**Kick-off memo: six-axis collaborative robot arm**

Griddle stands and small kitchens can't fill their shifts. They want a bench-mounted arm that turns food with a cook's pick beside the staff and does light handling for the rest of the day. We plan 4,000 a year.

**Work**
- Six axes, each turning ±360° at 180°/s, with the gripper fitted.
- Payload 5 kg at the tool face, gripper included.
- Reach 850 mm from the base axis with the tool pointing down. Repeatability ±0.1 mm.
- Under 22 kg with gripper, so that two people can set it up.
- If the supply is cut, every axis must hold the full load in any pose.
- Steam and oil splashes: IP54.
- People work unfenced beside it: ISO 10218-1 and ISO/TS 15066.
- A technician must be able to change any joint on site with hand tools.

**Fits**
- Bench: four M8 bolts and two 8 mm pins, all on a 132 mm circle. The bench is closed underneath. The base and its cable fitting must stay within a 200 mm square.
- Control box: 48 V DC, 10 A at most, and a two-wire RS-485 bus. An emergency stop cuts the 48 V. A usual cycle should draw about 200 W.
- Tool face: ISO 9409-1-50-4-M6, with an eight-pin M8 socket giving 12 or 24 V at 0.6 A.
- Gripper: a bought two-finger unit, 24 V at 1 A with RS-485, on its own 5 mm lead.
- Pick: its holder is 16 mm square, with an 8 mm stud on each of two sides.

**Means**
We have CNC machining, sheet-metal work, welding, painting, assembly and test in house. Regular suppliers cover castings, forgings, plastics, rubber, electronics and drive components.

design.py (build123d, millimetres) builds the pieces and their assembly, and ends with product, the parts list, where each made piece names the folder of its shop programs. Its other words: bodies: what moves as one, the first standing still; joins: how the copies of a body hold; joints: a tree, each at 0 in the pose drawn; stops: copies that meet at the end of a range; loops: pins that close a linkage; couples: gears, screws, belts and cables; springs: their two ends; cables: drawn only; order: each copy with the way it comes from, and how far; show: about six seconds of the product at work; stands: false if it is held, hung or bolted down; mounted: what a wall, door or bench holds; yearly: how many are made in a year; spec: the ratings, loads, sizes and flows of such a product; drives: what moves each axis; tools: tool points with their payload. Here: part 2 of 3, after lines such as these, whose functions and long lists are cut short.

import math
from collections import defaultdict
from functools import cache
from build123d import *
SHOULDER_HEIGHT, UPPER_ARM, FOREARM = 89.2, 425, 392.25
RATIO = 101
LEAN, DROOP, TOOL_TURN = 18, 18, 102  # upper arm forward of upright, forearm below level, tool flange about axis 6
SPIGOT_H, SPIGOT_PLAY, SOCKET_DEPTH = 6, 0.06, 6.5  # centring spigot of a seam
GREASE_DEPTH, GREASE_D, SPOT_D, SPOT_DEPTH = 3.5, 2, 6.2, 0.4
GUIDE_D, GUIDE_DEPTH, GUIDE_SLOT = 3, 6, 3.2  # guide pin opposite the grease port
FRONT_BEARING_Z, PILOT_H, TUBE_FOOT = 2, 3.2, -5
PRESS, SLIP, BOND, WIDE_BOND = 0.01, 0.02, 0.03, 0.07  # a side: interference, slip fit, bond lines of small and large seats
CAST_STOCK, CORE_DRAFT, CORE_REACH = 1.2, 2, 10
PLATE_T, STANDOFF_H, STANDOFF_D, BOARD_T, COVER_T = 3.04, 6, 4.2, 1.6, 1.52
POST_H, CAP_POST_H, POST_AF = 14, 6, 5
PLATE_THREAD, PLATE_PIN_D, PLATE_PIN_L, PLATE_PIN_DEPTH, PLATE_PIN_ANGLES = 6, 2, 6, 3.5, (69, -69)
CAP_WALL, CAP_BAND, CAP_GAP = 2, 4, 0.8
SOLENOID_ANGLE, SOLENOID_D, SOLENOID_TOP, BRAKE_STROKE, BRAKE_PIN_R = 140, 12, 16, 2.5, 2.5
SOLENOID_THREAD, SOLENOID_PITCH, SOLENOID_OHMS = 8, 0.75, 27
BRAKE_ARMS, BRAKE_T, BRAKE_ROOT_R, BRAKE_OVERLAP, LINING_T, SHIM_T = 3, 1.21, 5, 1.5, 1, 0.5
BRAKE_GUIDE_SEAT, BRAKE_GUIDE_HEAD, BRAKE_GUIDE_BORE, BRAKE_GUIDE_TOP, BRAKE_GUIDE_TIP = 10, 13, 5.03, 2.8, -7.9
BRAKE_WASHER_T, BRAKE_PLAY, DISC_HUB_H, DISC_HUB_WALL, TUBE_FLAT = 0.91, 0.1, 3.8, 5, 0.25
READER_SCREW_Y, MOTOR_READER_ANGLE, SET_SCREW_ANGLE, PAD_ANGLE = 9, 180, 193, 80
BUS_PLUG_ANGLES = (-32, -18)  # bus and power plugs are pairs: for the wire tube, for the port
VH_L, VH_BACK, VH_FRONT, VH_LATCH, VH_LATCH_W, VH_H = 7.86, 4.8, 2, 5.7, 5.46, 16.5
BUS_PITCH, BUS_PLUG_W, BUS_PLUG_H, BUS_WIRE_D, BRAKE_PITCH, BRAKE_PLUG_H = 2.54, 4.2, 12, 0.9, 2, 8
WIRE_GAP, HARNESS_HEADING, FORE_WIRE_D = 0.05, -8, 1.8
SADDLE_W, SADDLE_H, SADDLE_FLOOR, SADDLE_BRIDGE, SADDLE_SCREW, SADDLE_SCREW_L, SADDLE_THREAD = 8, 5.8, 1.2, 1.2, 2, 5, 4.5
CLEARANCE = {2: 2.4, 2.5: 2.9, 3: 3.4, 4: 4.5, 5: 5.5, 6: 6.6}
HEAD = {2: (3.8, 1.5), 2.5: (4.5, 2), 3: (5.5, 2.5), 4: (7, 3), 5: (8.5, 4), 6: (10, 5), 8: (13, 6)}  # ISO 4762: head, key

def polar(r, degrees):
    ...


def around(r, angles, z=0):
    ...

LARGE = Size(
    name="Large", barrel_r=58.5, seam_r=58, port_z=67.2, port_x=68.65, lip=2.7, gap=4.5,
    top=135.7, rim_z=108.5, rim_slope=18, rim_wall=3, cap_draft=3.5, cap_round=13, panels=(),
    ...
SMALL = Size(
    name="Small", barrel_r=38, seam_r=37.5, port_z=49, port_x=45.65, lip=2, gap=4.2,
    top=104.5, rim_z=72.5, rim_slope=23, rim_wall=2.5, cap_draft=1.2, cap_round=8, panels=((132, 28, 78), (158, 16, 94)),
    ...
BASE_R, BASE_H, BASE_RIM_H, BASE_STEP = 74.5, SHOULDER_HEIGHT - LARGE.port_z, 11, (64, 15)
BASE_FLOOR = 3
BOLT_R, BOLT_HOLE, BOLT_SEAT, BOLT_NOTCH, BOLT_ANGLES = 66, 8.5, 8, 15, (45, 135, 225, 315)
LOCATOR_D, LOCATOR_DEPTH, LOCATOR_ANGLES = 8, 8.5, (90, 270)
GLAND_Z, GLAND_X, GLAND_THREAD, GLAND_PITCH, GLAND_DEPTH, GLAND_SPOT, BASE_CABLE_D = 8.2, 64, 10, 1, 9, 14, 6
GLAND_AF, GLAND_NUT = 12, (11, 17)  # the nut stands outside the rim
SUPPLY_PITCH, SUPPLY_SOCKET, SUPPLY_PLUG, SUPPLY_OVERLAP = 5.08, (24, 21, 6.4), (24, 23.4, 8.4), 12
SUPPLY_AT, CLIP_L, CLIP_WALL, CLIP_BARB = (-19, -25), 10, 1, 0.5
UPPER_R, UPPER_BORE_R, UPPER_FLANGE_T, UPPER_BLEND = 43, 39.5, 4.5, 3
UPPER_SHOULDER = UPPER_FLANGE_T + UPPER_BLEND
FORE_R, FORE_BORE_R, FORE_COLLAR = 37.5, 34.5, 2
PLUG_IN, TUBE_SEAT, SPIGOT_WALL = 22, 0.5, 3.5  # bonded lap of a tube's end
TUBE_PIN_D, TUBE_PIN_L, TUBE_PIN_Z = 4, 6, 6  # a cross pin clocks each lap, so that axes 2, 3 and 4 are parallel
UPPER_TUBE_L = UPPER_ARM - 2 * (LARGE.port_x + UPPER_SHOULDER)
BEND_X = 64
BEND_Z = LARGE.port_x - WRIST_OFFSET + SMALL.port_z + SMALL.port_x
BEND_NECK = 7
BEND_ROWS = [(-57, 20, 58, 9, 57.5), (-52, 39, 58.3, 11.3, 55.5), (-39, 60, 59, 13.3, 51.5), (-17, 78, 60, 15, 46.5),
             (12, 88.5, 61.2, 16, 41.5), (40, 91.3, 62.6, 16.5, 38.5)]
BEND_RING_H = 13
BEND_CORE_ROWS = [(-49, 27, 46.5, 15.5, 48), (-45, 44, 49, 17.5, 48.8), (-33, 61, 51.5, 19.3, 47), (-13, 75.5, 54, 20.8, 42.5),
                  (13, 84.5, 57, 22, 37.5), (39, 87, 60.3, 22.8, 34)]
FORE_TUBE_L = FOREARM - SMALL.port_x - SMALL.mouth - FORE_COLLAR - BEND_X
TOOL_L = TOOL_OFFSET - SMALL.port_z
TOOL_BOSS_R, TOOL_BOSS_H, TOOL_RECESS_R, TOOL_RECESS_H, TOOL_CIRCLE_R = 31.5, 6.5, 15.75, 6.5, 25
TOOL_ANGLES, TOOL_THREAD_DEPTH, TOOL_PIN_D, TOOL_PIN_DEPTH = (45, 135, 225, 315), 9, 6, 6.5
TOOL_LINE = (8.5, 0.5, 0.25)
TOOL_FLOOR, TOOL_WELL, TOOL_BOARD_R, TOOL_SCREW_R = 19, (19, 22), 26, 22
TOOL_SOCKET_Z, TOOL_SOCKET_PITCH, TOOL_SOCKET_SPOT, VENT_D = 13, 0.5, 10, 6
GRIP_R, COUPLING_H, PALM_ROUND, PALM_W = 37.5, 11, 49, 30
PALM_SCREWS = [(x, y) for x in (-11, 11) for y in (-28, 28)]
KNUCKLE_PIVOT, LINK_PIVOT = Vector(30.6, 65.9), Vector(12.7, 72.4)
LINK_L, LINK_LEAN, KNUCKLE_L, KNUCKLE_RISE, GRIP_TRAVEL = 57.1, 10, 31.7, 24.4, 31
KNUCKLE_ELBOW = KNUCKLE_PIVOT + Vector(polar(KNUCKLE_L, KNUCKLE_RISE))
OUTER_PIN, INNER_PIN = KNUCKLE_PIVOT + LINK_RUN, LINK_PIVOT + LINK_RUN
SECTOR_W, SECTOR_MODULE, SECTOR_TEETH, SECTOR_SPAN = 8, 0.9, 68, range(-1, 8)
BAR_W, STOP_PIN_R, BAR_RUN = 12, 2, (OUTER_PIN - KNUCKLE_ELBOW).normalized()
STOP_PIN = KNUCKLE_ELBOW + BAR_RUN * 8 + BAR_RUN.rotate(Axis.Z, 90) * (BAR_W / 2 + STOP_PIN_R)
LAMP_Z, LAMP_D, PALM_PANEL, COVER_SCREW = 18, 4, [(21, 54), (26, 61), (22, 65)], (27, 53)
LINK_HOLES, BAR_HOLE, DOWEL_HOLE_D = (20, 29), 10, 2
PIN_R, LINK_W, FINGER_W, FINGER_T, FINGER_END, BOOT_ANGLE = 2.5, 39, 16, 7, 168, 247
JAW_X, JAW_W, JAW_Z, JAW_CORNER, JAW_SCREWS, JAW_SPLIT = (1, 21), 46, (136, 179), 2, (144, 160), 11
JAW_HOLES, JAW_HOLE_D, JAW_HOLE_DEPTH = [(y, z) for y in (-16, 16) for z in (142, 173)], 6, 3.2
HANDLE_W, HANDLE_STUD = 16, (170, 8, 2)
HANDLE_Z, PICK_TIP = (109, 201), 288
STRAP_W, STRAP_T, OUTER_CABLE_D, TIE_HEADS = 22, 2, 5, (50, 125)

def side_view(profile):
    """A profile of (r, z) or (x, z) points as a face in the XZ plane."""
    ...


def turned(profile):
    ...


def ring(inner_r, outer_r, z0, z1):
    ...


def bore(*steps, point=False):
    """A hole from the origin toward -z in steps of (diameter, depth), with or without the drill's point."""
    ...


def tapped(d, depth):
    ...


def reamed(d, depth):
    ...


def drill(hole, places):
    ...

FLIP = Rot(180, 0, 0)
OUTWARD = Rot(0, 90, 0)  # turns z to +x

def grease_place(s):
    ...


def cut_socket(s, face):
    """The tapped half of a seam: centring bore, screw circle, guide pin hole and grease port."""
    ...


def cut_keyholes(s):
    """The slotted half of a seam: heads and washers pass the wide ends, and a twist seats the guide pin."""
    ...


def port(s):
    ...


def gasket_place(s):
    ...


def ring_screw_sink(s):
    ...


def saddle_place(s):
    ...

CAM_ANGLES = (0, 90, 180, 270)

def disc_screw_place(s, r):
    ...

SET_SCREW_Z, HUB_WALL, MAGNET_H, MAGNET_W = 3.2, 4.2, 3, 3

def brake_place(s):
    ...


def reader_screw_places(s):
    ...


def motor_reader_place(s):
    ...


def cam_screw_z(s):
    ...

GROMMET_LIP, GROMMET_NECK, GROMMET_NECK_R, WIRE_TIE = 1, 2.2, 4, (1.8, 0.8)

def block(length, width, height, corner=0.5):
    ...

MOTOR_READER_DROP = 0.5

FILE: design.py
@cache
def make_plug(poles, pitch, width, height):
    """The poles lie along x. The soldered header and the keyed plug that pulls off it are one piece."""
    with BuildPart() as plug:
        add(block(poles * pitch + 0.4, width, 3.2))
        add(block(poles * pitch, width - 1.6, height))
        with Locations((0, width / 2 - 0.8, 0)):  # latch and key
            add(block(pitch, 1.6, 0.7 * height, 0.3))
        drill(bore((0.65 * pitch, 1)), [Pos((k - (poles - 1) / 2) * pitch, 0, height) for k in range(poles)])
    return plug.part


@cache
def make_wrist_power_plug():
    """JST VH: the posts lie along x, the latch toward +y. Header and plug are one piece."""
    corner = (Align.CENTER, Align.MIN, Align.MIN)
    with BuildPart() as plug:
        with Locations((0, -VH_BACK, 0)):
            Box(VH_L, VH_BACK + VH_FRONT, VH_H, align=corner)
        with Locations((0, VH_FRONT, 0)):  # the header's catch
            Box(VH_LATCH_W, 1.7, 9.4, align=corner)
        with BuildSketch(Plane.YZ):  # the plug's rocking latch
            Polygon((VH_FRONT, 9), (3.7, 9), (3.7, 5), (4.7, 5), (VH_LATCH, 15), (VH_LATCH - 1.2, 15), (4, 11.5), (VH_FRONT, 11.5), align=None)
        extrude(amount=VH_LATCH_W / 2, both=True)
        drill(bore((2.6, 1)), [Pos(side * SMALL.plug_pitch / 2, 0, VH_H) for side in (-1, 1)])
    return plug.part


PIN_TIP, PIN_SHOULDER, NOSE_TIP, KNOB_R, SOLENOID_AF = BRAKE_GUIDE_TIP - 0.2, 3, -1.3, 3, 10
# Ten coils give 0.16 N with the pin dropped, five times its weight, and 0.23 N lifted; the solenoid starts to pull with 0.5 N.
SPRING_L, SPRING_FREE, SPRING_WIRE, SPRING_R = 6, 14, 0.2, 2


@cache
def make_solenoid():
    """Tubular solenoid; z = 0 is the underside of the heat sink, which its shoulder clamps against the guide's head."""
    bore_r = BRAKE_PIN_R + 0.1
    with BuildPart() as solenoid:
        revolve(side_view([(bore_r, NOSE_TIP), (SOLENOID_THREAD / 2, NOSE_TIP, 0.5), (SOLENOID_THREAD / 2, PLATE_T), (SOLENOID_D / 2, PLATE_T),
                           (SOLENOID_D / 2, SOLENOID_TOP, 0.4), (1.45, SOLENOID_TOP), (1.45, PIN_SHOULDER + SPRING_L), (2.2, PIN_SHOULDER + SPRING_L),
                           (2.2, PIN_SHOULDER), (bore_r, PIN_SHOULDER)]), Axis.Z)
        with Locations(*around(SOLENOID_AF / 2, (0, 180), SOLENOID_TOP)):  # flats for the spanner
            Box(2, SOLENOID_D, 3, align=(Align.MIN, Align.CENTER, Align.MAX), mode=Mode.SUBTRACT)
    return solenoid.part


@cache
def make_brake_pin():
    """The plunger, pulled clear as under power. Its knob stands through the cover plate: lifting it frees the brake by hand."""
    foot, cover = SOLENOID_TOP + BRAKE_STROKE, STANDOFF_H + BOARD_T + POST_H + COVER_T
    head = cover + BRAKE_STROKE + 2.5
    return turned([(0, PIN_TIP), (BRAKE_PIN_R, PIN_TIP, 0.2), (BRAKE_PIN_R, PIN_SHOULDER), (1.4, PIN_SHOULDER), (1.4, foot), (KNOB_R - 1, foot),
                   (KNOB_R - 1, head), (KNOB_R, head), (KNOB_R, head + 1.2, 0.3), (0, head + 1.2)])


@cache
def make_brake_spring():
    return turned(ring(SPRING_R - SPRING_WIRE, SPRING_R, 0, SPRING_L))


# ================================================================ standard parts
def shank(d, length):
    return [(0, -length), (d / 2, -length, 0.12 * d), (d / 2, 0)]


def cut_hexagon(across, top, depth):
    with BuildSketch(Plane.XY.offset(top)) as key:
        RegularPolygon(across / 2, 6, major_radius=False)
    extrude(key.sketch, -depth, mode=Mode.SUBTRACT)


def cut_lobes(top, depth):
    """Hexalobular socket T10, ISO 10664."""
    with BuildSketch(Plane.XY.offset(top)) as key:
        Circle(1.4)
        with PolarLocations(1.6, 6):
            Circle(0.58, mode=Mode.SUBTRACT)
    extrude(key.sketch, -depth, mode=Mode.SUBTRACT)


@cache
def make_cap_screw(d, length, lobed=False):
    head, key = HEAD[d]
    with BuildPart() as screw:
        revolve(side_view([*shank(d, length), (head / 2, 0), (head / 2, d, 0.1 * d), (0, d)]), Axis.Z)
        if lobed:
            cut_lobes(d, 0.45 * d)
        else:
            cut_hexagon(key, d, 0.55 * d)
    return screw.part


GREASE_SCREW_L, STOP_SCREW_L, GREASE_WASHER = 6, 16, (6, 0.5)  # the stop screw closes the grease port of a keyhole seam and locks its twist


@cache
def make_grease_screw(length):
    """With its captive sealing washer."""
    washer_d, washer_t = GREASE_WASHER
    with BuildPart() as screw:
        revolve(side_view([(0, 0), (washer_d / 2, 0), (washer_d / 2, washer_t, 0.1), (0, washer_t)]), Axis.Z)
        with Locations((0, 0, washer_t)):
            add(make_cap_screw(3, length, lobed=True))
    return screw.part


@cache
def make_button_screw(d, length, lobed=False):
    with BuildPart() as screw:
        revolve(side_view([*shank(d, length), (0.95 * d, 0), (0.95 * d, 0.08 * d), (0.86 * d, 0.22 * d), (0.42 * d + 0.4 * lobed, 0.55 * d), (0, 0.55 * d)]), Axis.Z)
        if lobed:
            cut_lobes(0.55 * d, 0.35 * d)
        else:
            cut_hexagon(0.64 * d, 0.55 * d, 0.35 * d)
    return screw.part


SET_SCREW_L = 4


@cache
def make_set_screw(d, key):
    with BuildPart() as screw:
        revolve(side_view([*shank(d, SET_SCREW_L), (0, 0)]), Axis.Z)
        cut_hexagon(key, 0, 1.5)
    return screw.part


@cache
def make_seam_screw(s):
    """Hexagon screw with its captive washer."""
    (washer_d, washer_t), (across, high) = s.washer, s.hexagon
    with BuildPart() as screw:
        revolve(side_view([*shank(s.screw, s.seam_screw_l - washer_t), (washer_d / 2, 0), (washer_d / 2, washer_t), (0, washer_t)]), Axis.Z)
        with BuildSketch(Plane.XY.offset(washer_t)):
            RegularPolygon(across / 2, 6, major_radius=False, rotation=30)
        extrude(amount=high)
    return screw.part


@cache
def make_post(height, stud, thread):
    with BuildPart() as post:
        with BuildSketch():
            RegularPolygon(POST_AF / 2, 6, major_radius=False)
        extrude(amount=height)
        revolve(side_view([*shank(3, stud), (0, 0)]), Axis.Z)
        drill(bore((3, thread)), [Pos(0, 0, height)])
    return post.part


@cache
def make_dowel(d, length):
    return turned([(0, 0), (d / 2 + PRESS / 2, 0, 0.1 * d), (d / 2 + PRESS / 2, length, 0.1 * d), (0, length)])


# ================================================================ base, tubes, bend, tool flange
def base_profile():
    step_r, step_z = BASE_STEP
    return [(0, 0), (BASE_R, 0, 0.5), (BASE_R, BASE_RIM_H), (step_r, step_z), (LARGE.seam_r, step_z), (LARGE.seam_r, BASE_H, 0.2),
            (LARGE.spigot_r, BASE_H, 0.5), (LARGE.spigot_r, BASE_FLOOR), (0, BASE_FLOOR)]


GLAND_PLACE = Rot(0, 0, 180) * Pos(GLAND_X, 0, GLAND_Z) * OUTWARD


@cache
def make_base_plate():
    with BuildPart() as base:
        revolve(side_view(base_profile()), Axis.Z)
        cut_socket(LARGE, Pos(0, 0, BASE_H))
        with BuildSketch(Plane.XY.offset(BOLT_SEAT)):
            with Locations(*around(BOLT_R + 10, BOLT_ANGLES)):
                SlotCenterToCenter(20, BOLT_NOTCH)
        extrude(amount=BASE_H, mode=Mode.SUBTRACT)
        drill(bore((BOLT_HOLE, BOLT_SEAT)), around(BOLT_R, BOLT_ANGLES, BOLT_SEAT))
        drill(reamed(LOCATOR_D, LOCATOR_DEPTH), [p * FLIP for p in around(BOLT_R, LOCATOR_ANGLES)])
        drill(bore((GLAND_SPOT, BASE_R - GLAND_X + 1)), [GLAND_PLACE * FLIP])
        drill(bore((GLAND_THREAD, GLAND_DEPTH), (GLAND_THREAD - GLAND_PITCH, GLAND_X - LARGE.spigot_r + 2)), [GLAND_PLACE])
    return base.part


@cache
def make_gland():
    body_r, (low, high) = GLAND_AF / 2 - 0.1, GLAND_NUT
    with BuildPart() as gland:
        revolve(side_view([(BASE_CABLE_D / 2, -7), (GLAND_THREAD / 2, -7, 0.5), (GLAND_THREAD / 2, 0), (body_r, 0), (body_r, high + 2, 0.6), (5, high + 2),
                           (4.3, 34), (BASE_CABLE_D / 2, 34)]), Axis.Z)
        with BuildSketch(Plane.XY.offset(low)):
            RegularPolygon(GLAND_AF / 2, 6, major_radius=False)
            Circle(body_r - 0.5, mode=Mode.SUBTRACT)
        extrude(amount=high - low)
    return gland.part


SUPPLY_PLACE = Pos(*SUPPLY_AT, GLAND_Z)  # the socket's back; x points to the plug
SUPPLY_L = SUPPLY_SOCKET[0] + SUPPLY_PLUG[0] - SUPPLY_OVERLAP
SUPPLY_POLES = [(k - 1.5) * SUPPLY_PITCH for k in range(4)]


def keyed_nose(x, play=0):
    """Two bevelled edges let the halves mate one way only."""
    _, width, height = SUPPLY_SOCKET
    with BuildSketch(Plane.YZ.offset(x)) as nose:
        Rectangle(width + play, height + play)
        chamfer(nose.vertices().group_by(Axis.Y)[0], 1.3)
    return nose.sketch


@cache
def make_supply_socket():
    with BuildPart() as socket:
        extrude(keyed_nose(0), SUPPLY_SOCKET[0])
        drill(bore((3.4, 4)), [Pos(0, y, 0) * OUTWARD * FLIP for y in SUPPLY_POLES])
    return socket.part


@cache
def make_supply_plug():
    """Its shroud slides over the socket; contacts and detent are left out."""
    length, width, height = SUPPLY_PLUG
    with BuildPart() as plug:
        with BuildSketch(Plane.YZ.offset(SUPPLY_L)):
            RectangleRounded(width, height, 0.8)
        extrude(amount=-length)
        extrude(keyed_nose(SUPPLY_L - length, 0.1), SUPPLY_OVERLAP, mode=Mode.SUBTRACT)
        drill(bore((3.4, 4)), [Pos(SUPPLY_L, y, 0) * OUTWARD for y in SUPPLY_POLES])
    return plug.part


@cache
def make_supply_clip():
    """Two barbed arms hold the socket on the well's floor."""
    y, z, floor = SUPPLY_SOCKET[1] / 2, SUPPLY_SOCKET[2] / 2, BASE_FLOOR - GLAND_Z
    half = [(y + CLIP_WALL, floor), (y + CLIP_WALL, z + 1.6), (y + 0.3, z + 1.6), (y - CLIP_BARB, z + 0.2), (y - CLIP_BARB, z), (y, z), (y, -z)]
    with BuildPart() as clip:
        with BuildSketch(Plane.YZ.offset(1)):
            Polygon(*half, *[(-u, v) for u, v in half[::-1]], align=None)
        extrude(amount=CLIP_L)
    return clip.part


def cross_pin_place(r, angle, z):
    return Rot(0, 0, angle) * Pos(r, 0, z) * OUTWARD


def tube_pin_places(r, angle, length):
    return [cross_pin_place(r, angle, z) for z in (TUBE_PIN_Z, length - TUBE_PIN_Z)]


UPPER_PINS, FORE_PINS = tube_pin_places(UPPER_R, 180, UPPER_TUBE_L), tube_pin_places(FORE_R, 0, FORE_TUBE_L)
UPPER_FLANGE_PIN = cross_pin_place(UPPER_BORE_R + TUBE_SEAT, 180, UPPER_SHOULDER + TUBE_PIN_Z)
FORE_FLANGE_PIN = cross_pin_place(FORE_BORE_R + TUBE_SEAT, 180, SMALL.mouth + FORE_COLLAR + TUBE_PIN_Z)


def cut_pin_holes(*places):
    drill(bore((TUBE_PIN_D, TUBE_PIN_L + 3)), [place * Pos(0, 0, 1) for place in places])


def tube_profile(outer_r, bore_r, length):
    seat_r, lap = bore_r + TUBE_SEAT, PLUG_IN + 1
    return [(seat_r, 0, 0.5), (outer_r, 0, 0.2), (outer_r, length, 0.2), (seat_r, length, 0.5), (seat_r, length - lap), (bore_r, length - lap), (bore_r, lap), (seat_r, lap)]


@cache
def make_upper_tube():
    with BuildPart() as tube:
        revolve(side_view(tube_profile(UPPER_R, UPPER_BORE_R, UPPER_TUBE_L)), Axis.Z)
        cut_pin_holes(*UPPER_PINS)
    return tube.part


@cache
def make_forearm_tube():
    with BuildPart() as tube:
        revolve(side_view(tube_profile(FORE_R, FORE_BORE_R, FORE_TUBE_L)), Axis.Z)
        cut_pin_holes(*FORE_PINS)
    return tube.part


def upper_flange_profile():
    s, plug_r, end = LARGE, UPPER_BORE_R + TUBE_SEAT - WIDE_BOND, UPPER_SHOULDER + PLUG_IN
    bore_r = UPPER_BORE_R - SPIGOT_WALL
    return [(bore_r, -SPIGOT_H, 3), (s.spigot_r - SPIGOT_PLAY, -SPIGOT_H, 0.5), (s.spigot_r - SPIGOT_PLAY, 0), (s.seam_r, 0, 0.2), (s.seam_r, UPPER_FLANGE_T, 0.8),
            (UPPER_R + 0.5 + UPPER_BLEND, UPPER_FLANGE_T), (UPPER_R + 0.5, UPPER_SHOULDER), (plug_r, UPPER_SHOULDER), (plug_r, end, 0.8), (bore_r, end, 0.8)]


@cache
def make_upper_flange():
    with BuildPart() as flange:
        revolve(side_view(upper_flange_profile()), Axis.Z)
        drill(bore((CLEARANCE[LARGE.screw], UPPER_FLANGE_T)), around(LARGE.circle_r, LARGE.seam_angles, UPPER_FLANGE_T))
        drill(bore((GUIDE_D + 0.1, 2.5), point=True), [Pos(-LARGE.circle_r, 0, 0) * FLIP])
        cut_pin_holes(UPPER_FLANGE_PIN)
    return flange.part


def forearm_flange_profile():
    s, plug_r, shoulder = SMALL, FORE_BORE_R + TUBE_SEAT - WIDE_BOND, SMALL.mouth + FORE_COLLAR
    bore_r, neck_r, end = FORE_BORE_R - SPIGOT_WALL + 1, s.ring_r - 4, shoulder + PLUG_IN
    return [(neck_r, -SPIGOT_H, 1), (s.spigot_r - SPIGOT_PLAY, -SPIGOT_H, 0.5), (s.spigot_r - SPIGOT_PLAY, 0), (s.seam_r, 0, 0.2), (s.seam_r, shoulder, 0.2),
            (plug_r, shoulder), (plug_r, end, 0.8), (bore_r, end, 0.5), (bore_r, shoulder + 3), (neck_r, shoulder + 3, 1)]


@cache
def make_forearm_flange():
    with BuildPart() as flange:
        revolve(side_view(forearm_flange_profile()), Axis.Z)
        revolve(side_view(ring(SMALL.ring_r, SMALL.barrel_r, SMALL.lip, SMALL.mouth)), Axis.Z, mode=Mode.SUBTRACT)  # room for the spanner
        cut_keyholes(SMALL)
        drill(bore((CLEARANCE[3], 8)), [Pos(SMALL.spigot_r, 0, -GREASE_DEPTH) * OUTWARD])  # for the stop screw
        cut_pin_holes(FORE_FLANGE_PIN)
    return flange.part


BEND_END = Pos(BEND_X, 0, BEND_Z) * OUTWARD


def bend_sections(rows):
    faces = []
    for x0, z0, x1, z1, half in rows:
        outer, inner = Vector(x0, 0, z0), Vector(x1, 0, z1)
        span = inner - outer
        plane = Plane((outer + inner) / 2, x_dir=span, z_dir=span.cross(Vector(0, 1, 0)))
        faces.append(Face(Wire([Edge.make_ellipse(span.length / 2, min(half, span.length / 2), plane, a, a + 90) for a in range(0, 360, 90)])))
    return faces


def bend_foot(r, z):
    return -r, z, r, z, r


def bend_mouth(r, x):
    return x, BEND_Z + r, x, BEND_Z - r, r


@cache
def bend_skin():
    """The outside of the casting, with stock on the face and on the tube's spigot."""
    with BuildPart() as skin:
        loft(bend_sections([bend_foot(LARGE.seam_r, BEND_NECK), *BEND_ROWS, bend_mouth(FORE_R, BEND_X)]))
        extrude(bend_sections([bend_foot(LARGE.seam_r, BEND_NECK)]), BEND_NECK + CAST_STOCK, dir=(0, 0, -1))
        extrude(bend_sections([bend_mouth(FORE_BORE_R + TUBE_SEAT + CAST_STOCK, BEND_X)]), PLUG_IN + CAST_STOCK, dir=(1, 0, 0))
    return skin.part


@cache
def bend_core(reach=20):
    """The sand core with its two prints."""
    foot_r, mouth_r = LARGE.spigot_r - 2, FORE_BORE_R - SPIGOT_WALL
    with BuildPart() as core:
        loft(bend_sections([bend_foot(foot_r, BEND_RING_H), *BEND_CORE_ROWS, bend_mouth(mouth_r, BEND_X)]))
        extrude(bend_sections([bend_foot(foot_r, BEND_RING_H)]), BEND_RING_H + reach, dir=(0, 0, -1))
        extrude(bend_sections([bend_mouth(mouth_r, BEND_X)]), PLUG_IN + reach, dir=(1, 0, 0))
    return core.part


BEND_SEAM = Rot(0, 180, 0)


@cache
def make_elbow_bend():
    plug_r = FORE_BORE_R + TUBE_SEAT - WIDE_BOND
    with BuildPart() as bend:
        add(bend_skin())
        add(bend_core(), mode=Mode.SUBTRACT)
        split(bisect_by=Plane.XY, keep=Keep.TOP)
        drill(turned([(plug_r, 0), (FORE_R + 2, 0), (FORE_R + 2, PLUG_IN + 3), (0, PLUG_IN + 3), (0, PLUG_IN), (plug_r, PLUG_IN, 0.8)]), [BEND_END])
        cut_socket(LARGE, BEND_SEAM)
        cut_pin_holes(BEND_END * FORE_PINS[0])
    return bend.part


def tool_flange_profile():
    s, (well_r, well), recess = SMALL, TOOL_WELL, TOOL_RECESS_H - TOOL_L
    return [(VENT_D / 2, recess), (TOOL_RECESS_R, recess), (TOOL_RECESS_R, -TOOL_L, 0.5), (TOOL_BOSS_R, -TOOL_L, 0.8), (TOOL_BOSS_R, TOOL_BOSS_H - TOOL_L),
            (s.seam_r, TOOL_BOSS_H - TOOL_L, 1.5), (s.seam_r, 0, 0.2), (s.spigot_r, 0, 0.5), (s.spigot_r, -TOOL_FLOOR), (well_r, -TOOL_FLOOR),
            (well_r, -well), (VENT_D / 2, -well)]


TOOL_SOCKET_PLACE = Pos(SMALL.seam_r - SPOT_DEPTH, 0, -TOOL_SOCKET_Z) * OUTWARD
TOOL_SCREW_ANGLES, TOOL_SCREW_THREAD = (90, 270), 5.5


@cache
def make_tool_flange():
    level, width, depth = TOOL_LINE
    with BuildPart() as flange:
        revolve(side_view(tool_flange_profile()), Axis.Z)
        revolve(side_view(ring(SMALL.seam_r - depth, SMALL.barrel_r, -level, width - level)), Axis.Z, mode=Mode.SUBTRACT)
        cut_socket(SMALL, Location())
        drill(tapped(6, TOOL_THREAD_DEPTH), [p * FLIP for p in around(TOOL_CIRCLE_R, TOOL_ANGLES, -TOOL_L)])
        drill(reamed(TOOL_PIN_D, TOOL_PIN_DEPTH), [Pos(TOOL_CIRCLE_R, 0, -TOOL_L) * FLIP])
        drill(tapped(2.5, TOOL_SCREW_THREAD), around(TOOL_SCREW_R, TOOL_SCREW_ANGLES, -TOOL_FLOOR))
        drill(bore((TOOL_SOCKET_SPOT, 2), (8, 14)), [TOOL_SOCKET_PLACE * Pos(0, 0, 2)])
    return flange.part


@cache
def make_tool_board():
    with BuildPart() as board:
        with BuildSketch():
            Circle(TOOL_BOARD_R)
            with Locations(*around(TOOL_SCREW_R, TOOL_SCREW_ANGLES)):
                Circle(1.35, mode=Mode.SUBTRACT)
        extrude(amount=BOARD_T)
    return board.part


@cache
def make_tool_socket():
    """M8 panel plug with eight pins, IEC 61076-2-104."""
    with BuildPart() as socket:
        revolve(side_view([(0, -8), (4, -8, 0.4), (4, 0), (4.7, 0), (4.7, 2), (4, 2), (4, 9, 0.3), (3.2, 9), (3.2, 4), (0, 4)]), Axis.Z)
        with BuildSketch(Plane.XY.offset(4)):
            Circle(0.3)
            with PolarLocations(2, 7):
                Circle(0.3)
        extrude(amount=4)
    return socket.part


@cache
def make_vent_plug():
    """Its slit shank catches behind the wall."""
    r, wall = VENT_D / 2, TOOL_L - TOOL_RECESS_H - TOOL_WELL[1]
    with BuildPart() as plug:
        revolve(side_view([(0, -0.4), (r - 0.7, -0.4), (r - 0.7, -wall - 2), (r - 0.2, -wall - 2), (r + 0.35, -wall - 0.1), (r, -wall - 0.1), (r, 0),
                           (5.5, 0), (5.5, 1.2, 0.5), (2.5, 1.2), (2.2, 0.4), (0, 0.4)]), Axis.Z)
        with Locations(*around(0, (0, 90), -wall - 1)):
            Box(2 * VENT_D, 1, 2 * wall, mode=Mode.SUBTRACT)
    return plug.part


# ================================================================ gripper, jaws, pick, straps
BOOT_PLACE = Rot(0, 0, BOOT_ANGLE) * Pos(20, 6.5 - GRIP_R, COUPLING_H / 2) * OUTWARD


@cache
def make_coupling():
    with BuildPart() as coupling:
        revolve(side_view([(0, -3), (TOOL_RECESS_R - SLIP, -3, 0.5), (TOOL_RECESS_R - SLIP, 0), (GRIP_R, 0, 0.5), (GRIP_R, COUPLING_H, 0.4),
                           (15, COUPLING_H, 0.4), (15, COUPLING_H - 3), (0, COUPLING_H - 3)]), Axis.Z)
        add(BOOT_PLACE * turned([(0, -8), (4.5, -8), (4.5, 5), (3.4, 16), (0, 16)]))
        drill(bore((10.6, 6.2), (CLEARANCE[6], COUPLING_H)), around(TOOL_CIRCLE_R, TOOL_ANGLES, COUPLING_H))
        drill(bore((TOOL_PIN_D + 0.05, 6)), [Pos(0, -TOOL_CIRCLE_R, 0) * FLIP])
        drill(bore((5, 9.5)), [Pos(x, y, COUPLING_H) for x, y in PALM_SCREWS])
    return coupling.part


def bar(start, end, width):
    """A round-ended bar in the plane of the fingers."""
    with BuildSketch(Plane.XZ) as link:
        SlotCenterPoint((start + end) / 2, end, width)
    return link.sketch


def discs(r, *centres):
    with BuildSketch(Plane.XZ) as rounds:
        with Locations(*centres):
            Circle(r)
    return rounds.sketch


def across(sketch, width, mode=Mode.ADD):
    extrude(sketch, width / 2, both=True, mode=mode)


PALM_SCREW_Z = COUPLING_H + 28
LAMP_PLACE = Rot(0, 0, 90) * Pos(GRIP_R, 0, LAMP_Z) * OUTWARD
COVER_SCREW_PLACES = [Rot(0, 0, a) * Pos(PALM_W / 2, side * COVER_SCREW[0], COVER_SCREW[1]) * OUTWARD for a in (90, 270) for side in (-1, 1)]


@cache
def make_palm():
    half = [(GRIP_R - 3, PALM_ROUND - 6), (GRIP_R - 3, 54), (GRIP_R, 60), (GRIP_R, 71, 2), (19, 79.5, 2)]
    with BuildPart() as palm:
        revolve(side_view([(0, COUPLING_H - 2.5), (15 - SLIP, COUPLING_H - 2.5, 0.5), (15 - SLIP, COUPLING_H), (GRIP_R, COUPLING_H, 0.4),
                           (GRIP_R, PALM_ROUND - 4), (GRIP_R - 4, PALM_ROUND), (PALM_W / 2 - 1, PALM_ROUND + 5), (0, PALM_ROUND + 5)]), Axis.Z)
        across(side_view(half + [(-x, *rest) for x, *rest in half[::-1]]), PALM_W)
        across(side_view(PALM_PANEL + [(-x, z) for x, z in PALM_PANEL[::-1]]), PALM_W + 2)
        for side in (-1, 1):
            across(side_view(ring(side * 22, side * 45, 56, 90)), 14.2, Mode.SUBTRACT)
            across(side_view(ring(0, side * 30, 43, 90)), SECTOR_W + 0.2, Mode.SUBTRACT)
            across(discs(PIN_R, *(Vector(side * p.X, p.Y) for p in (KNUCKLE_PIVOT, LINK_PIVOT))), PALM_W, Mode.SUBTRACT)
        drill(bore((9.5, 20), (CLEARANCE[5], 60)), [Pos(x, y, PALM_SCREW_Z + 20) for x, y in PALM_SCREWS])
        drill(bore((LAMP_D, 3)), [LAMP_PLACE * Pos(0, 0, 1)])
        drill(bore((2.5, 7)), COVER_SCREW_PLACES)
    return palm.part


@cache
def make_gripper_lamp():
    return turned([(0, -2), (LAMP_D / 2, -2), (LAMP_D / 2, 0.3, 0.3), (0, 0.3)])


def toothed_sector(offset):
    """Involute teeth about the knuckle's pivot, turned by offset of a pitch."""
    pitch_r, pitch = SECTOR_MODULE * SECTOR_TEETH / 2, 360 / SECTOR_TEETH
    radii = [pitch_r + k * SECTOR_MODULE for k in (-1.25, 0, 1)]
    rolls = [math.acos(polar(pitch_r, 20)[0] / r) for r in radii]
    involutes = [math.degrees(math.tan(roll) - roll) for roll in rolls]
    halves = [0.24 * pitch + involutes[1] - involute for involute in involutes]
    with BuildSketch(Plane.XZ.shift_origin((KNUCKLE_PIVOT.X, 0, KNUCKLE_PIVOT.Y))) as sector:
        with BuildLine():
            last = (0, 0)
            for k in SECTOR_SPAN:
                rise, fall = ([polar(r, 180 + (k + offset) * pitch + side * half) for r, half in zip(radii, halves)] for side in (-1, 1))
                Line(last, rise[0])
                ThreePointArc(*rise)
                Line(rise[-1], fall[-1])
                ThreePointArc(*fall[::-1])
                last = fall[0]
            Line(last, (0, 0))
        make_face()
        SlotArc(Edge.make_circle((LINK_PIVOT - KNUCKLE_PIVOT).length, start_angle=160, end_angle=162 + GRIP_TRAVEL), 2 * PIN_R + 1, mode=Mode.SUBTRACT)
    return sector.sketch


@cache
def make_knuckle(tooth_offset):
    """The two knuckles' sectors mesh, so their teeth stand half a pitch apart."""
    with BuildPart() as knuckle:
        across(bar(KNUCKLE_PIVOT, KNUCKLE_ELBOW, 14), 14)
        across(discs(STOP_PIN_R + 2.5, STOP_PIN), 14)
        across(toothed_sector(tooth_offset), SECTOR_W)
        across(discs(PIN_R + 0.03, KNUCKLE_PIVOT), PALM_W, Mode.SUBTRACT)
        across(discs(PIN_R, KNUCKLE_ELBOW), PALM_W, Mode.SUBTRACT)
        across(discs(STOP_PIN_R, STOP_PIN), PALM_W, Mode.SUBTRACT)
    return knuckle.part


def along(start, end, *distances):
    return [start + (end - start).normalized() * distance for distance in distances]


@cache
def make_outer_bar():
    """In a parallel grip it lies against the knuckle's stop pin; the sprung joint that lets it wrap round a load is drawn locked."""
    with BuildPart() as outer:
        across(bar(KNUCKLE_ELBOW, OUTER_PIN, BAR_W), PALM_W - 2)
        across(discs(13, OUTER_PIN), FINGER_W + 0.2, Mode.SUBTRACT)
        across(discs(16, KNUCKLE_ELBOW), 14.2, Mode.SUBTRACT)
        across(discs(PIN_R, KNUCKLE_ELBOW, OUTER_PIN), PALM_W, Mode.SUBTRACT)
        across(discs(STOP_PIN_R, *along(KNUCKLE_ELBOW, OUTER_PIN, BAR_HOLE)), PALM_W, Mode.SUBTRACT)
    return outer.part


@cache
def make_stop_pin():
    return turned([(0, 1 - PALM_W / 2), (STOP_PIN_R, 1 - PALM_W / 2, 0.4), (STOP_PIN_R, PALM_W / 2 - 1, 0.4), (0, PALM_W / 2 - 1)])


@cache
def make_inner_link():
    with BuildPart() as link:
        across(bar(LINK_PIVOT, INNER_PIN, 11), LINK_W - 1)
        across(discs(17, LINK_PIVOT), PALM_W + 0.2, Mode.SUBTRACT)
        across(discs(22, INNER_PIN), PALM_W + 0.2, Mode.SUBTRACT)
        across(discs(PIN_R + 0.03, LINK_PIVOT, INNER_PIN), LINK_W, Mode.SUBTRACT)
        across(discs(DOWEL_HOLE_D / 2, *along(LINK_PIVOT, INNER_PIN, *LINK_HOLES)), LINK_W, Mode.SUBTRACT)
    return link.part


@cache
def make_finger():
    back = JAW_X[1] + FINGER_T
    with BuildPart() as finger:
        across(bar(INNER_PIN, OUTER_PIN, 12), FINGER_W)
        across(discs(5, INNER_PIN), PALM_W)
        across(side_view([(JAW_X[1], INNER_PIN.Y), (back + 8, INNER_PIN.Y), (back, JAW_Z[0] + 2), (back, FINGER_END, 2), (JAW_X[1], FINGER_END)]), FINGER_W)
        across(discs(PIN_R + 0.03, OUTER_PIN), PALM_W, Mode.SUBTRACT)
        across(discs(PIN_R, INNER_PIN), PALM_W, Mode.SUBTRACT)
        drill(bore((CLEARANCE[4], FINGER_T)), [Pos(back, 0, z) * OUTWARD for z in JAW_SCREWS])
        drill(bore((DOWEL_HOLE_D, FINGER_T)), [Pos(back, 0, sum(JAW_SCREWS) / 2) * OUTWARD])
    return finger.part


@cache
def make_gripper_pin(length):
    with BuildPart() as pin:
        revolve(side_view([(0, -length / 2), (PIN_R, -length / 2, 0.4), (PIN_R, length / 2, 0.4), (0, length / 2)]), Axis.Z)
        for top in (length / 2, 1.5 - length / 2):
            cut_hexagon(2, top, 1.5)
    return pin.part


def jaw_slab(x0, x1):
    with BuildSketch(Plane.YZ.offset(x0)) as face:
        with Locations((0, sum(JAW_Z) / 2)):
            RectangleRounded(JAW_W, JAW_Z[1] - JAW_Z[0], JAW_CORNER)
    extrude(face.sketch, x1 - x0)


def jaw_corners(x):
    return [Pos(x, y, z) * OUTWARD for y, z in JAW_HOLES]


@cache
def make_jaw():
    stud_z, stud_d, _ = HANDLE_STUD
    with BuildPart() as jaw:
        jaw_slab(JAW_X[0], JAW_SPLIT)
        across(side_view(ring(0, HANDLE_W / 2, *JAW_Z)), HANDLE_W + 0.2, Mode.SUBTRACT)
        drill(bore((stud_d + 0.2, JAW_SPLIT)), [Pos(JAW_SPLIT, 0, stud_z) * OUTWARD])
        drill(bore((3, JAW_SPLIT)), jaw_corners(JAW_SPLIT))
    return jaw.part


@cache
def make_jaw_plate():
    back = JAW_X[1]
    with BuildPart() as plate:
        jaw_slab(JAW_SPLIT, back)
        drill(bore((4, back)), [Pos(back, 0, z) * OUTWARD for z in JAW_SCREWS])
        drill(bore((JAW_HOLE_D, JAW_HOLE_DEPTH), (CLEARANCE[3], back)), jaw_corners(back))
    return plate.part

@cache
def make_pick_handle():
    """The handle and its square holder, whose studs enter the jaws, as one piece."""
    (butt, end), (stud_z, stud_d, stud_h) = HANDLE_Z, HANDLE_STUD
    with BuildPart() as handle:
        revolve(side_view([(0, butt), (6.5, butt, 1.5), (7, JAW_Z[0]), (7, end - 10), (9, end - 3), (9, end, 1), (0, end)]), Axis.Z)
        for width, low, high in ((HANDLE_W, JAW_Z[0], JAW_Z[1] + 1), (HANDLE_W + 3, JAW_Z[1] + 0.3, JAW_Z[1] + 9)):
            with Locations((0, 0, low)):
                add(block(width, width, high - low, 2))
        with Locations(Pos(0, 0, stud_z) * OUTWARD):
            Cylinder(stud_d / 2, HANDLE_W + 2 * stud_h)
        drill(bore((5, 25)), [Pos(0, 0, end)])
    return handle.part


@cache
def make_pick_needle():
    end = HANDLE_Z[1]
    return turned([(0, end - 25), (2.5, end - 25), (2.5, end), (4, end), (2.2, end + 7), (1.3, PICK_TIP - 12), (0.3, PICK_TIP), (0, PICK_TIP)])


def cable_r(tube_r):
    return tube_r + OUTER_CABLE_D / 2 + 0.3


@cache
def make_strap(tube_r, width, thickness, buckles=(180,)):
    """A band round a tube and the cable that lies on it at +x; ties that are joined end to end have a head each."""
    loop_r = OUTER_CABLE_D / 2 + 0.3
    angle = math.degrees(math.acos((tube_r - loop_r) / cable_r(tube_r)))
    with BuildPart() as strap:
        with BuildSketch():
            for grown, mode in ((thickness, Mode.ADD), (0, Mode.SUBTRACT)):
                on_tube = [polar(tube_r + grown, a) for a in (angle, 180, -angle)]
                on_cable = [Vector(cable_r(tube_r), 0) + polar(loop_r + grown, a) for a in (-angle, 0, angle)]
                with BuildLine():
                    ThreePointArc(*on_tube)
                    Line(on_tube[2], on_cable[0])
                    ThreePointArc(*on_cable)
                    Line(on_cable[2], on_tube[0])
                make_face(mode=mode)
        extrude(amount=width / 2, both=True)
        with Locations(*around(tube_r + thickness + 1.2, buckles)):
            Box(3.4, 4 + width / 2, width + 1)
    return strap.part


# ================================================================ frames of the pose
def turn(degrees):
    return Rot(0, 0, degrees)


def up(z):
    return Pos(0, 0, z)


J1 = up(BASE_H)
J2 = J1 * port(LARGE) * turn(LEAN)
J3 = J2 * Pos(UPPER_ARM, 0, 0) * turn(180)
BEND = J3 * turn(DROOP - LEAN - 90) * FLIP
J4 = BEND * Pos(FOREARM, 0, BEND_Z - SMALL.port_z) * turn(180)
J5 = J4 * turn(DROOP) * port(SMALL).inverse()
J6 = J5 * turn(90) * port(SMALL).inverse()
TOOL = J6 * turn(TOOL_TURN)
GRIPPER = TOOL * up(-TOOL_L) * FLIP * turn(90)
UPPER_STRAP = J2 * port(LARGE) * up(28) * turn(215)
FORE_TIE = BEND * BEND_END * up(38) * turn(-50)
FORE_STRAP = BEND * BEND_END * up(FORE_TUBE_L - 36) * turn(-100)


def point(frame, *xyz):
    return list((frame * Pos(*xyz or (0, 0, 0))).position)


def way(frame, *xyz):
    return list((frame * Pos(*xyz or (0, 0, 1))).position - frame.position)


# ================================================================ copies, joins, joints and order of assembly
PLACES, BODIES = defaultdict(list), defaultdict(list, {"foot": []})
JOINS, JOINTS, COUPLES, DRIVES, STOPS, SPRINGS, LOOPS, ORDER = ([] for _ in range(8))


def copy_of(piece, body, place):
    PLACES[piece].append(place)
    BODIES[body].append(f"{piece}-{len(PLACES[piece])}")
    return BODIES[body][-1]


def step(names, frame, travel):
    """These copies come from the side that the frame's z points to."""
    return {"put": [names] if isinstance(names, str) else names, "from": way(frame), "travel": travel}


def screws(piece, body, places, travel=40):
    return step([copy_of(piece, body, place) for place in places], places[0], travel)


def group(name, first, *steps):
    ORDER.append({"group": name, "steps": [{"put": [first] if isinstance(first, str) else first}, *steps]})
    return "@" + name


def joined(name, other, how):
    JOINS.append([name, other, how])
    return name


def hinge(name, on, moves, frame, **more):
    JOINTS.append({"name": name, "type": "hinge", "on": on, "moves": moves, "at": point(frame), "axis": way(frame), **more})


def socket_steps(s, body, host, face, started=True):
    """Guide pin of a seam, and the hexagon screws that are started before the keyholes go over them, or a plain seam's grease screw."""
    pin = joined(copy_of("Guide pin", body, face * Pos(-s.circle_r, 0, -GUIDE_DEPTH)), host, "press")
    if started:
        last = screws(f"{s.name} seam screw", body, [face * p for p in around(s.circle_r, s.seam_angles, s.lip)], 20)
    else:
        last = screws("Grease screw", body, [face * grease_place(s)], 15)
    return [step(pin, face, 15), last]


def pin_steps(body, tube, frame, places):
    """The cross pins are pressed in, flush, while the glue is wet."""
    return [step(joined(copy_of("Tube pin", body, frame * place * up(-TUBE_PIN_L - 0.1)), tube, "press"), frame * place, 10) for place in places]


def twist_on(name, s, face, side):
    """Keyholes over heads, then the twist. side: 1 if the slotted half is brought, -1 if the tapped one."""
    ORDER.append({"put": [name], "from": way(face, 0, 0, side), "travel": 60, "turn": {"at": point(face), "axis": way(face), "angle": -side * s.twist}})


def close_seam(s, body, face):
    ORDER.append(screws("Stop screw", body, [face * grease_place(s)], 25))
    slide = copy_of(f"{s.name} slide ring", body, face * up(s.lip))
    flat = copy_of(f"{s.name} flat ring", body, face * up(s.lip))
    ORDER.extend({"put": [name], "in_place": "opened"} for name in (slide, flat))  # the rubber ring is closed, and is stretched over


class Module:
    """One joint, built on the bench. Its housing belongs to the link `case`, its output flange to the link `out`.

    The four wires of its tube are threaded with their contacts crimped, housed and tested there, and stay with it.
    Their plugs pass the next joint's window and notch, so a joint is changed without opening a plug.
    looped: the wires end in a closed room, the base's or the tool flange's; they are tied to the output flange and run on in a service loop.
    """

    def __init__(self, name, s, frame, out_frame, case, out, carries_case=False, keyed_port=True, looped=False):
        self.name, self.s, self.frame, self.out_frame, self.case, self.out = name, s, frame, out_frame, case, out
        rotor, star, brake = (f"{name} {body}" for body in ("rotor", "brake wheel", "brake pin"))
        front, plate = frame * FLIP, frame * up(s.plate_z)

        def fixed(piece, place=Location()):
            return copy_of(f"{s.name} {piece}", case, frame * place)

        def fast(piece, place=Location()):
            return copy_of(f"{s.name} {piece}", rotor, frame * place)

        def slow(piece, place=Location()):
            return copy_of(f"{s.name} {piece}", out, out_frame * place)

        housing, shaft, self.flange = fixed("housing"), fast("motor shaft"), slow("output flange")
        gear_case, gear_ring, cam = fixed("gear case"), slow("gear ring"), fast("wave generator")
        rear_bearing = [joined(fast("bearing inner ring", up(s.gear_back)), shaft, "press"), fixed("bearing outer ring", up(s.gear_back))]
        front_bearing = [joined(fast("bearing inner ring", up(FRONT_BEARING_Z)), shaft, "press"), slow("bearing outer ring", up(FRONT_BEARING_Z))]
        gear = group(f"{name} gear", [gear_case, gear_ring, cam], step(shaft, frame, 50),
                     screws(f"{s.name} cam screw", rotor, [frame * p * FLIP for p in around(s.cam_circle_r, CAM_ANGLES, cam_screw_z(s))]),
                     step(rear_bearing, frame, 65), step(front_bearing, front, 15))
        hub_turn = out_frame.inverse() * frame * turn(SET_SCREW_ANGLE)
        tube = joined(slow("wire tube", hub_turn), self.flange, "press")
        output = group(f"{name} output", self.flange, step(tube, frame, 25), {"put": [slow("wire sleeve")], "in_place": "threaded"})
        motor = [joined(fixed("stator"), housing, "glue"), joined(fast("rotor"), shaft, "glue")]
        washers = [fast("brake washer", up(z)) for z in s.washer_levels]
        wheel = copy_of(f"{s.name} brake wheel", star, frame * up(s.brake_z) * turn(SOLENOID_ANGLE + 180 / BRAKE_ARMS))
        linings = [joined(fast("brake lining", up(z)), washer, "glue") for z, washer in zip(s.lining_levels, washers)]
        lower = group(f"{name} lower brake washer", washers[0], step(linings[0], frame, 5))
        upper = group(f"{name} upper brake washer", washers[1], step(linings[1], front, 5))
        clutch = [fast("clutch shim", up(s.stack[1])), fast("clutch spring", up(s.stack[1] + SHIM_T)), lower, wheel, upper,
                  joined(fast("circlip", up(s.circlip_z)), shaft, "snap")]
        disc_hub = fast("disc hub")
        plate_pins = [joined(copy_of("Heat sink pin", case, plate * p), housing, "press") for p in around(s.plate_screw_r, PLATE_PIN_ANGLES, -PLATE_PIN_DEPTH)]

        sink, solenoid = fixed("heat sink", up(s.plate_z)), plate * brake_place(s)
        catch = [copy_of("Solenoid", case, solenoid), copy_of("Brake pin", brake, solenoid), copy_of("Brake spring", case, solenoid * up(PIN_SHOULDER))]
        standoffs = [copy_of("Post standoff", case, plate * p) for p in around(s.post_r, s.post_angles)]
        standoffs += [copy_of("Reader standoff", case, plate * p) for p in reader_screw_places(s)]
        # the standoffs are self-clinching: their flush heads and undercuts are left out
        sink = group(f"{name} heat sink", sink, step([joined(n, sink, "press") for n in standoffs], front, 12),
                     step(joined(fixed("tube bush", up(s.plate_z)), sink, "press"), frame, 12),
                     step(joined(copy_of("Brake guide", case, solenoid), sink, "press"), front, 12), step(catch, frame, 20),
                     step(joined(fixed("thermal pad", *around(s.pad[0], [PAD_ANGLE], s.plate_z + PLATE_T)), sink, "glue"), frame, 25))
        board = fixed("drive board", up(s.board_z))
        plugs = [fixed("power plug", up(s.board_top) * p) for p in s.power_plugs] + [fixed("motor plug", up(s.board_top) * s.motor_plug)]
        plugs += [copy_of("Bus plug", case, frame * self.plug(a)) for a in BUS_PLUG_ANGLES] + [copy_of("Brake plug", case, frame * self.plug(s.brake_plug_angle))]
        plugs += [copy_of("Output encoder reader", case, frame * around(s.reader_r, [s.reader_angle], s.board_top)[0])]
        reader = copy_of("Motor encoder reader", case, plate * motor_reader_place(s) * up(-MOTOR_READER_DROP))
        board = group(f"{name} board", board, step([joined(n, board, "solder") for n in plugs], frame, 10), step(joined(reader, board, "solder"), front, 10))
        hub, cover = slow("encoder hub", hub_turn), fixed("cover plate", up(s.cover_z))
        grommet = joined(fixed("wire grommet", up(s.cover_z) * turn(HARNESS_HEADING)), cover, "snap")
        tie = joined(copy_of("Wire tie", case, frame * up(s.cover_z + COVER_T + GROMMET_LIP)), grommet, "tie")
        anchor = []
        if looped:
            seat = out_frame * saddle_place(s)
            saddle = copy_of("Tie saddle", out, seat)
            anchor = [step(saddle, seat, 10), screws("Saddle screw", out, [seat * up(SADDLE_FLOOR)], 15),
                      {"put": [joined(slow("saddle tie", saddle_place(s)), saddle, "tie")], "in_place": "tied"}]

        self.group = group(
            f"{name} module", housing, *socket_steps(s, case, housing, frame * port(s), keyed_port),
            step(fixed("wave spring", up(s.spring_z)), front, 50), step(gear, front, 100),
            screws(f"{s.name} gear screw", case, [frame * p * FLIP for p in around(s.gear_circle_r, s.gear_angles, s.gear_face)], 50),
            step(joined(fixed("output seal"), housing, "press"), front, 20), step(output, front, 130),
            screws(f"{s.name} flange screw", out, [out_frame * p * FLIP for p in around(s.ring_circle_r, s.gear_angles, ring_screw_sink(s) - SPIGOT_H)]),
            step(motor, frame, 90), *(step(n, frame, 55) for n in clutch), step(plate_pins, frame, 30),
            step(disc_hub, frame, 40), screws("Disc hub screw", rotor, [frame * disc_screw_place(s, s.flats / 2 + SET_SCREW_L)], s.port_x),
            step(joined(fast("encoder disc"), disc_hub, "glue"), frame, 40), step(sink, frame, 45),
            screws(f"{s.name} heat sink screw", case, [plate * p for p in around(s.plate_screw_r, s.plate_screw_angles, PLATE_T)]),
            step(board, frame, 40), screws("Board post", case, [frame * p for p in around(s.post_r, s.post_angles, s.board_top)]),
            step(hub, frame, 25), step(joined(slow("magnet ring"), hub, "glue"), frame, 20),
            screws("Set screw", out, [frame * p * OUTWARD for p in around(s.tube_seat_r - TUBE_FLAT + SET_SCREW_L, [SET_SCREW_ANGLE], s.hub_z + SET_SCREW_Z)], 55),
            screws("Reader screw", case, [frame * p * up(s.cover_z) for p in reader_screw_places(s)]),
            step(cover, frame, 20), step(grommet, frame, 10), {"put": [tie], "in_place": "tied"},
            screws("Cap post", case, [frame * p for p in around(s.post_r, s.post_angles, s.cover_z + COVER_T)], 20), *anchor)

        # the flexspline stands with the housing and the rigid ring is the output, which turns the motor's way;
        # no axis has a stop, so the program must keep the folded arm's wrist off its base
        hinge(name, *((out, case) if carries_case else (case, out)), frame * up(s.gear_face + 8), range=[-360, 360])
        hinge(rotor, case, rotor, frame * up(s.gear_back))
        hinge(star, rotor, star, frame * up(s.brake_z), holds_by=[linings[0], wheel])
        COUPLES.append({"follows": rotor, "drive": name, "ratio": -RATIO if carries_case else RATIO, "unit": True,
                        "between": [cam, gear_case if carries_case else gear_ring]})
        DRIVES.append({"joint": name, "by": motor, "rated": s.rated, "peak": s.peak, "speed": 180, "brake": True})
        JOINTS.append({"name": brake, "type": "slide", "on": case, "moves": brake, "at": point(solenoid), "axis": way(front), "range": [0, BRAKE_STROKE]})
        STOPS.extend({"joint": brake, "at": end, "between": [catch[1], catch[0]]} for end in (0, BRAKE_STROKE))
        SPRINGS.append({"copy": catch[2], "from": [case, point(solenoid, 0, 0, PIN_SHOULDER + SPRING_L)], "to": [brake, point(solenoid, 0, 0, PIN_SHOULDER)]})

    def plug(self, angle):
        return around(self.s.plug_r, [angle], self.s.board_top)[0]

    def close(self):
        """The seam's stop screw and two rings, then gasket and cap."""
        s = self.s
        close_seam(s, self.out, self.out_frame)
        ORDER.extend([step(copy_of(f"{s.name} gasket", self.case, self.frame * gasket_place(s)), self.frame, 50),
                      step(copy_of(f"{s.name} cap", self.case, self.frame), self.frame, 50),
                      screws("Cap screw", self.case, [self.frame * p for p in around(s.post_r, s.post_angles, s.cap_seat + CAP_WALL)], 15)])

    def corners(self, *points):
        return [(self.case, point(self.frame, *p)) for p in points]

    def pole(self, plug, offset, height, apex):
        """A lead's way out of a plug, up to the top of its loop."""
        xy = point(plug, offset, 0, 0)[:2]
        return [(*xy, self.s.board_top + height), (*xy, apex)]

    def harness_pole(self, k, side, apex):
        if k < 2:
            return self.pole(self.plug(BUS_PLUG_ANGLES[side]), (k - 0.5) * BUS_PITCH, BUS_PLUG_H, apex)
        return self.pole(self.s.power_plugs[side], (k - 2.5) * self.s.plug_pitch, self.s.plug_h, apex)

    def through_tube(self, k, y, leaving=0):
        """Wire k from its plug over the cover plate and down the wire tube, in which the four lie twisted."""
        s, heading, foot = self.s, HARNESS_HEADING, self.out_frame * turn(leaving)
        apex = s.top - CAP_WALL - s.wire_d / 2 - 0.5
        twist = Vector(way(self.frame.inverse() * foot, 1, 0, 0))
        twist = math.degrees(math.atan2(twist.Y, twist.X)) - heading
        levels = [(apex, 0), (s.hub_z, 0), *((s.hub_z * (1 - n / 5), n / 4) for n in (1, 2, 3))]
        return self.corners(*self.harness_pole(k, 0, apex), *((*polar(y, heading + 90 + twist * share), z) for z, share in levels)) + [
            (self.out, point(foot, 0, y, s.hub_z / 5))]

    def through_loop(self, k, y, corners, pole):
        """Wire k down the tube, over the saddle and clockwise round these corners, until it turns off along -x into its pole."""
        s, level = self.s, -SPIGOT_H - SADDLE_H - self.s.wire_d / 2
        *loop, last = beside([(0, 0, level), (*polar(corners[0], s.saddle_angle), level), *corners[1:]], -y)
        return self.through_tube(k, y, s.saddle_angle + 180) + on(self.out, self.out_frame, *loop, (last.X, pole[1], last.Z), pole)

    def through_port(self, k, y):
        """Wire k from its plug past the board's edge and through the window to the middle of the side port; black arches over red."""
        s, (riser_x, riser_y) = self.s, self.s.riser
        apex = s.board_top + s.plug_h + 3.2 * s.wire_d + (s.wire_d + 0.2) * (k in (0, 2))
        return self.corners(*self.harness_pole(k, 1, apex), (riser_x, riser_y + y, apex), (riser_x, riser_y + y, s.plate_z),
                            (s.stator_r + s.wall + 1.7 * s.wire_d, y, s.port_z))


base = Module("base", LARGE, J1, J1, "turret", "foot", carries_case=True, looped=True)
shoulder = Module("shoulder", LARGE, J2, J1 * port(LARGE), "upper arm", "turret", carries_case=True, keyed_port=False)
elbow = Module("elbow", LARGE, J3, BEND * BEND_SEAM, "upper arm", "forearm", keyed_port=False)
wrist_1 = Module("wrist 1", SMALL, J4, J5 * port(SMALL), "forearm", "first wrist")
wrist_2 = Module("wrist 2", SMALL, J5, J6 * port(SMALL), "first wrist", "second wrist")
wrist_3 = Module("wrist 3", SMALL, J6, TOOL, "second wrist", "hand", looped=True)
MODULES = (base, shoulder, elbow, wrist_1, wrist_2, wrist_3)

base_plate = copy_of("Base plate", "foot", Location())
supply_clip = joined(copy_of("Supply clip", "foot", SUPPLY_PLACE), base_plate, "glue")
supply_socket = joined(copy_of("Supply socket", "foot", SUPPLY_PLACE), supply_clip, "snap")
supply_plug = joined(copy_of("Supply plug", "foot", SUPPLY_PLACE), supply_socket, "press")
# The supply cable is drawn through the gland, then crimped and housed, and stays with the base plate as one spare part.
# The base joint is plugged to it while it is held 100 over the plate on its service loop.
ORDER += [{"put": [base_plate]}, screws("Cable gland", "foot", [GLAND_PLACE]), *socket_steps(LARGE, "foot", base_plate, J1),
          step(supply_clip, J1, 25), step(group("supply connector", supply_socket, step(supply_plug, OUTWARD, 20)), J1, 25)]
twist_on(base.group, LARGE, base.out_frame, 1)
twist_on(shoulder.group, LARGE, shoulder.out_frame, 1)

upper_ends = [J2 * port(LARGE), J3 * port(LARGE)]
upper_tube = copy_of("Upper tube", "upper arm", upper_ends[0] * up(UPPER_SHOULDER))
upper = group("upper tube", upper_tube, *(step(joined(copy_of("Upper flange", "upper arm", end), upper_tube, "glue"), end * FLIP, 35) for end in upper_ends),
              *pin_steps("upper arm", upper_tube, upper_ends[0] * up(UPPER_SHOULDER), UPPER_PINS))
for name, end, side in ((upper, upper_ends[0], upper_ends[0]), (elbow.group, upper_ends[1], upper_ends[1] * FLIP)):
    ORDER.append(step(name, side, 40))
    for place in around(LARGE.circle_r, LARGE.seam_angles, UPPER_FLANGE_T):
        ORDER.append({"put": [copy_of("Tube screw", "upper arm", end * place)], "path": [way(end, 0, 0, 60), way(end * place, 120, 0, 0)]})

wrist_end = J4 * port(SMALL)
bend = copy_of("Elbow bend", "forearm", BEND)
forearm_tube = joined(copy_of("Forearm tube", "forearm", BEND * BEND_END), bend, "glue")
forearm_flange = joined(copy_of("Forearm flange", "forearm", wrist_end), forearm_tube, "glue")
twist_on(group("forearm", bend, step(forearm_tube, BEND * BEND_END, 35), step(forearm_flange, BEND * BEND_END, 35),
               *pin_steps("forearm", forearm_tube, BEND * BEND_END, FORE_PINS), *socket_steps(LARGE, "forearm", bend, elbow.out_frame)), LARGE, elbow.out_frame, -1)
twist_on(wrist_1.group, SMALL, wrist_end, -1)
close_seam(SMALL, "forearm", wrist_end)
twist_on(wrist_2.group, SMALL, wrist_1.out_frame, -1)
twist_on(wrist_3.group, SMALL, wrist_2.out_frame, -1)

TOOL_BOARD_TOP = TOOL * up(BOARD_T - TOOL_FLOOR)
TOOL_PLUG_X, TOOL_PLUG_PITCH, TOOL_PLUG_W, TOOL_PLUG_L, SOCKET_PLUG_X = -22, 3, 5, 9, 11  # the tool plug lies on its side
TOOL_PLUG_PLACE = TOOL_BOARD_TOP * Pos(TOOL_PLUG_X, 0, TOOL_PLUG_W / 2) * OUTWARD * turn(90)
tool_flange, tool_board = copy_of("Tool flange", "hand", TOOL), copy_of("Tool board", "hand", TOOL * up(-TOOL_FLOOR))
tool_plugs = [copy_of("Tool plug", "hand", TOOL_PLUG_PLACE), copy_of("Socket plug", "hand", TOOL_BOARD_TOP * Pos(SOCKET_PLUG_X, 0, 0) * turn(90))]
tool_card = group("tool board", tool_board, step([joined(n, tool_board, "solder") for n in tool_plugs], TOOL, 10))
# The tool board is plugged in while the flange is held 60 off the wrist on its service loop.
twist_on(group("tool flange", tool_flange, step(tool_card, TOOL, 30),
               screws("Tool board screw", "hand", [TOOL_BOARD_TOP * p for p in around(TOOL_SCREW_R, TOOL_SCREW_ANGLES)]),
               screws("Tool socket", "hand", [TOOL * TOOL_SOCKET_PLACE], 20),
               step(joined(copy_of("Vent plug", "hand", GRIPPER * up(-TOOL_RECESS_H)), tool_flange, "snap"), GRIPPER, 20),
               *socket_steps(SMALL, "hand", tool_flange, TOOL)), SMALL, TOOL, -1)
for module in MODULES:
    module.close()

# the gripper: each finger rides on a parallelogram, and one motor turns both knuckles
palm = copy_of("Gripper palm", "hand", GRIPPER)
gripper, knuckles, jaws, jaw_steps = [palm, copy_of("Gripper lamp", "hand", GRIPPER * LAMP_PLACE)], [], [], []
gripper += [copy_of("Gripper cover screw", "hand", GRIPPER * place) for place in COVER_SCREW_PLACES]
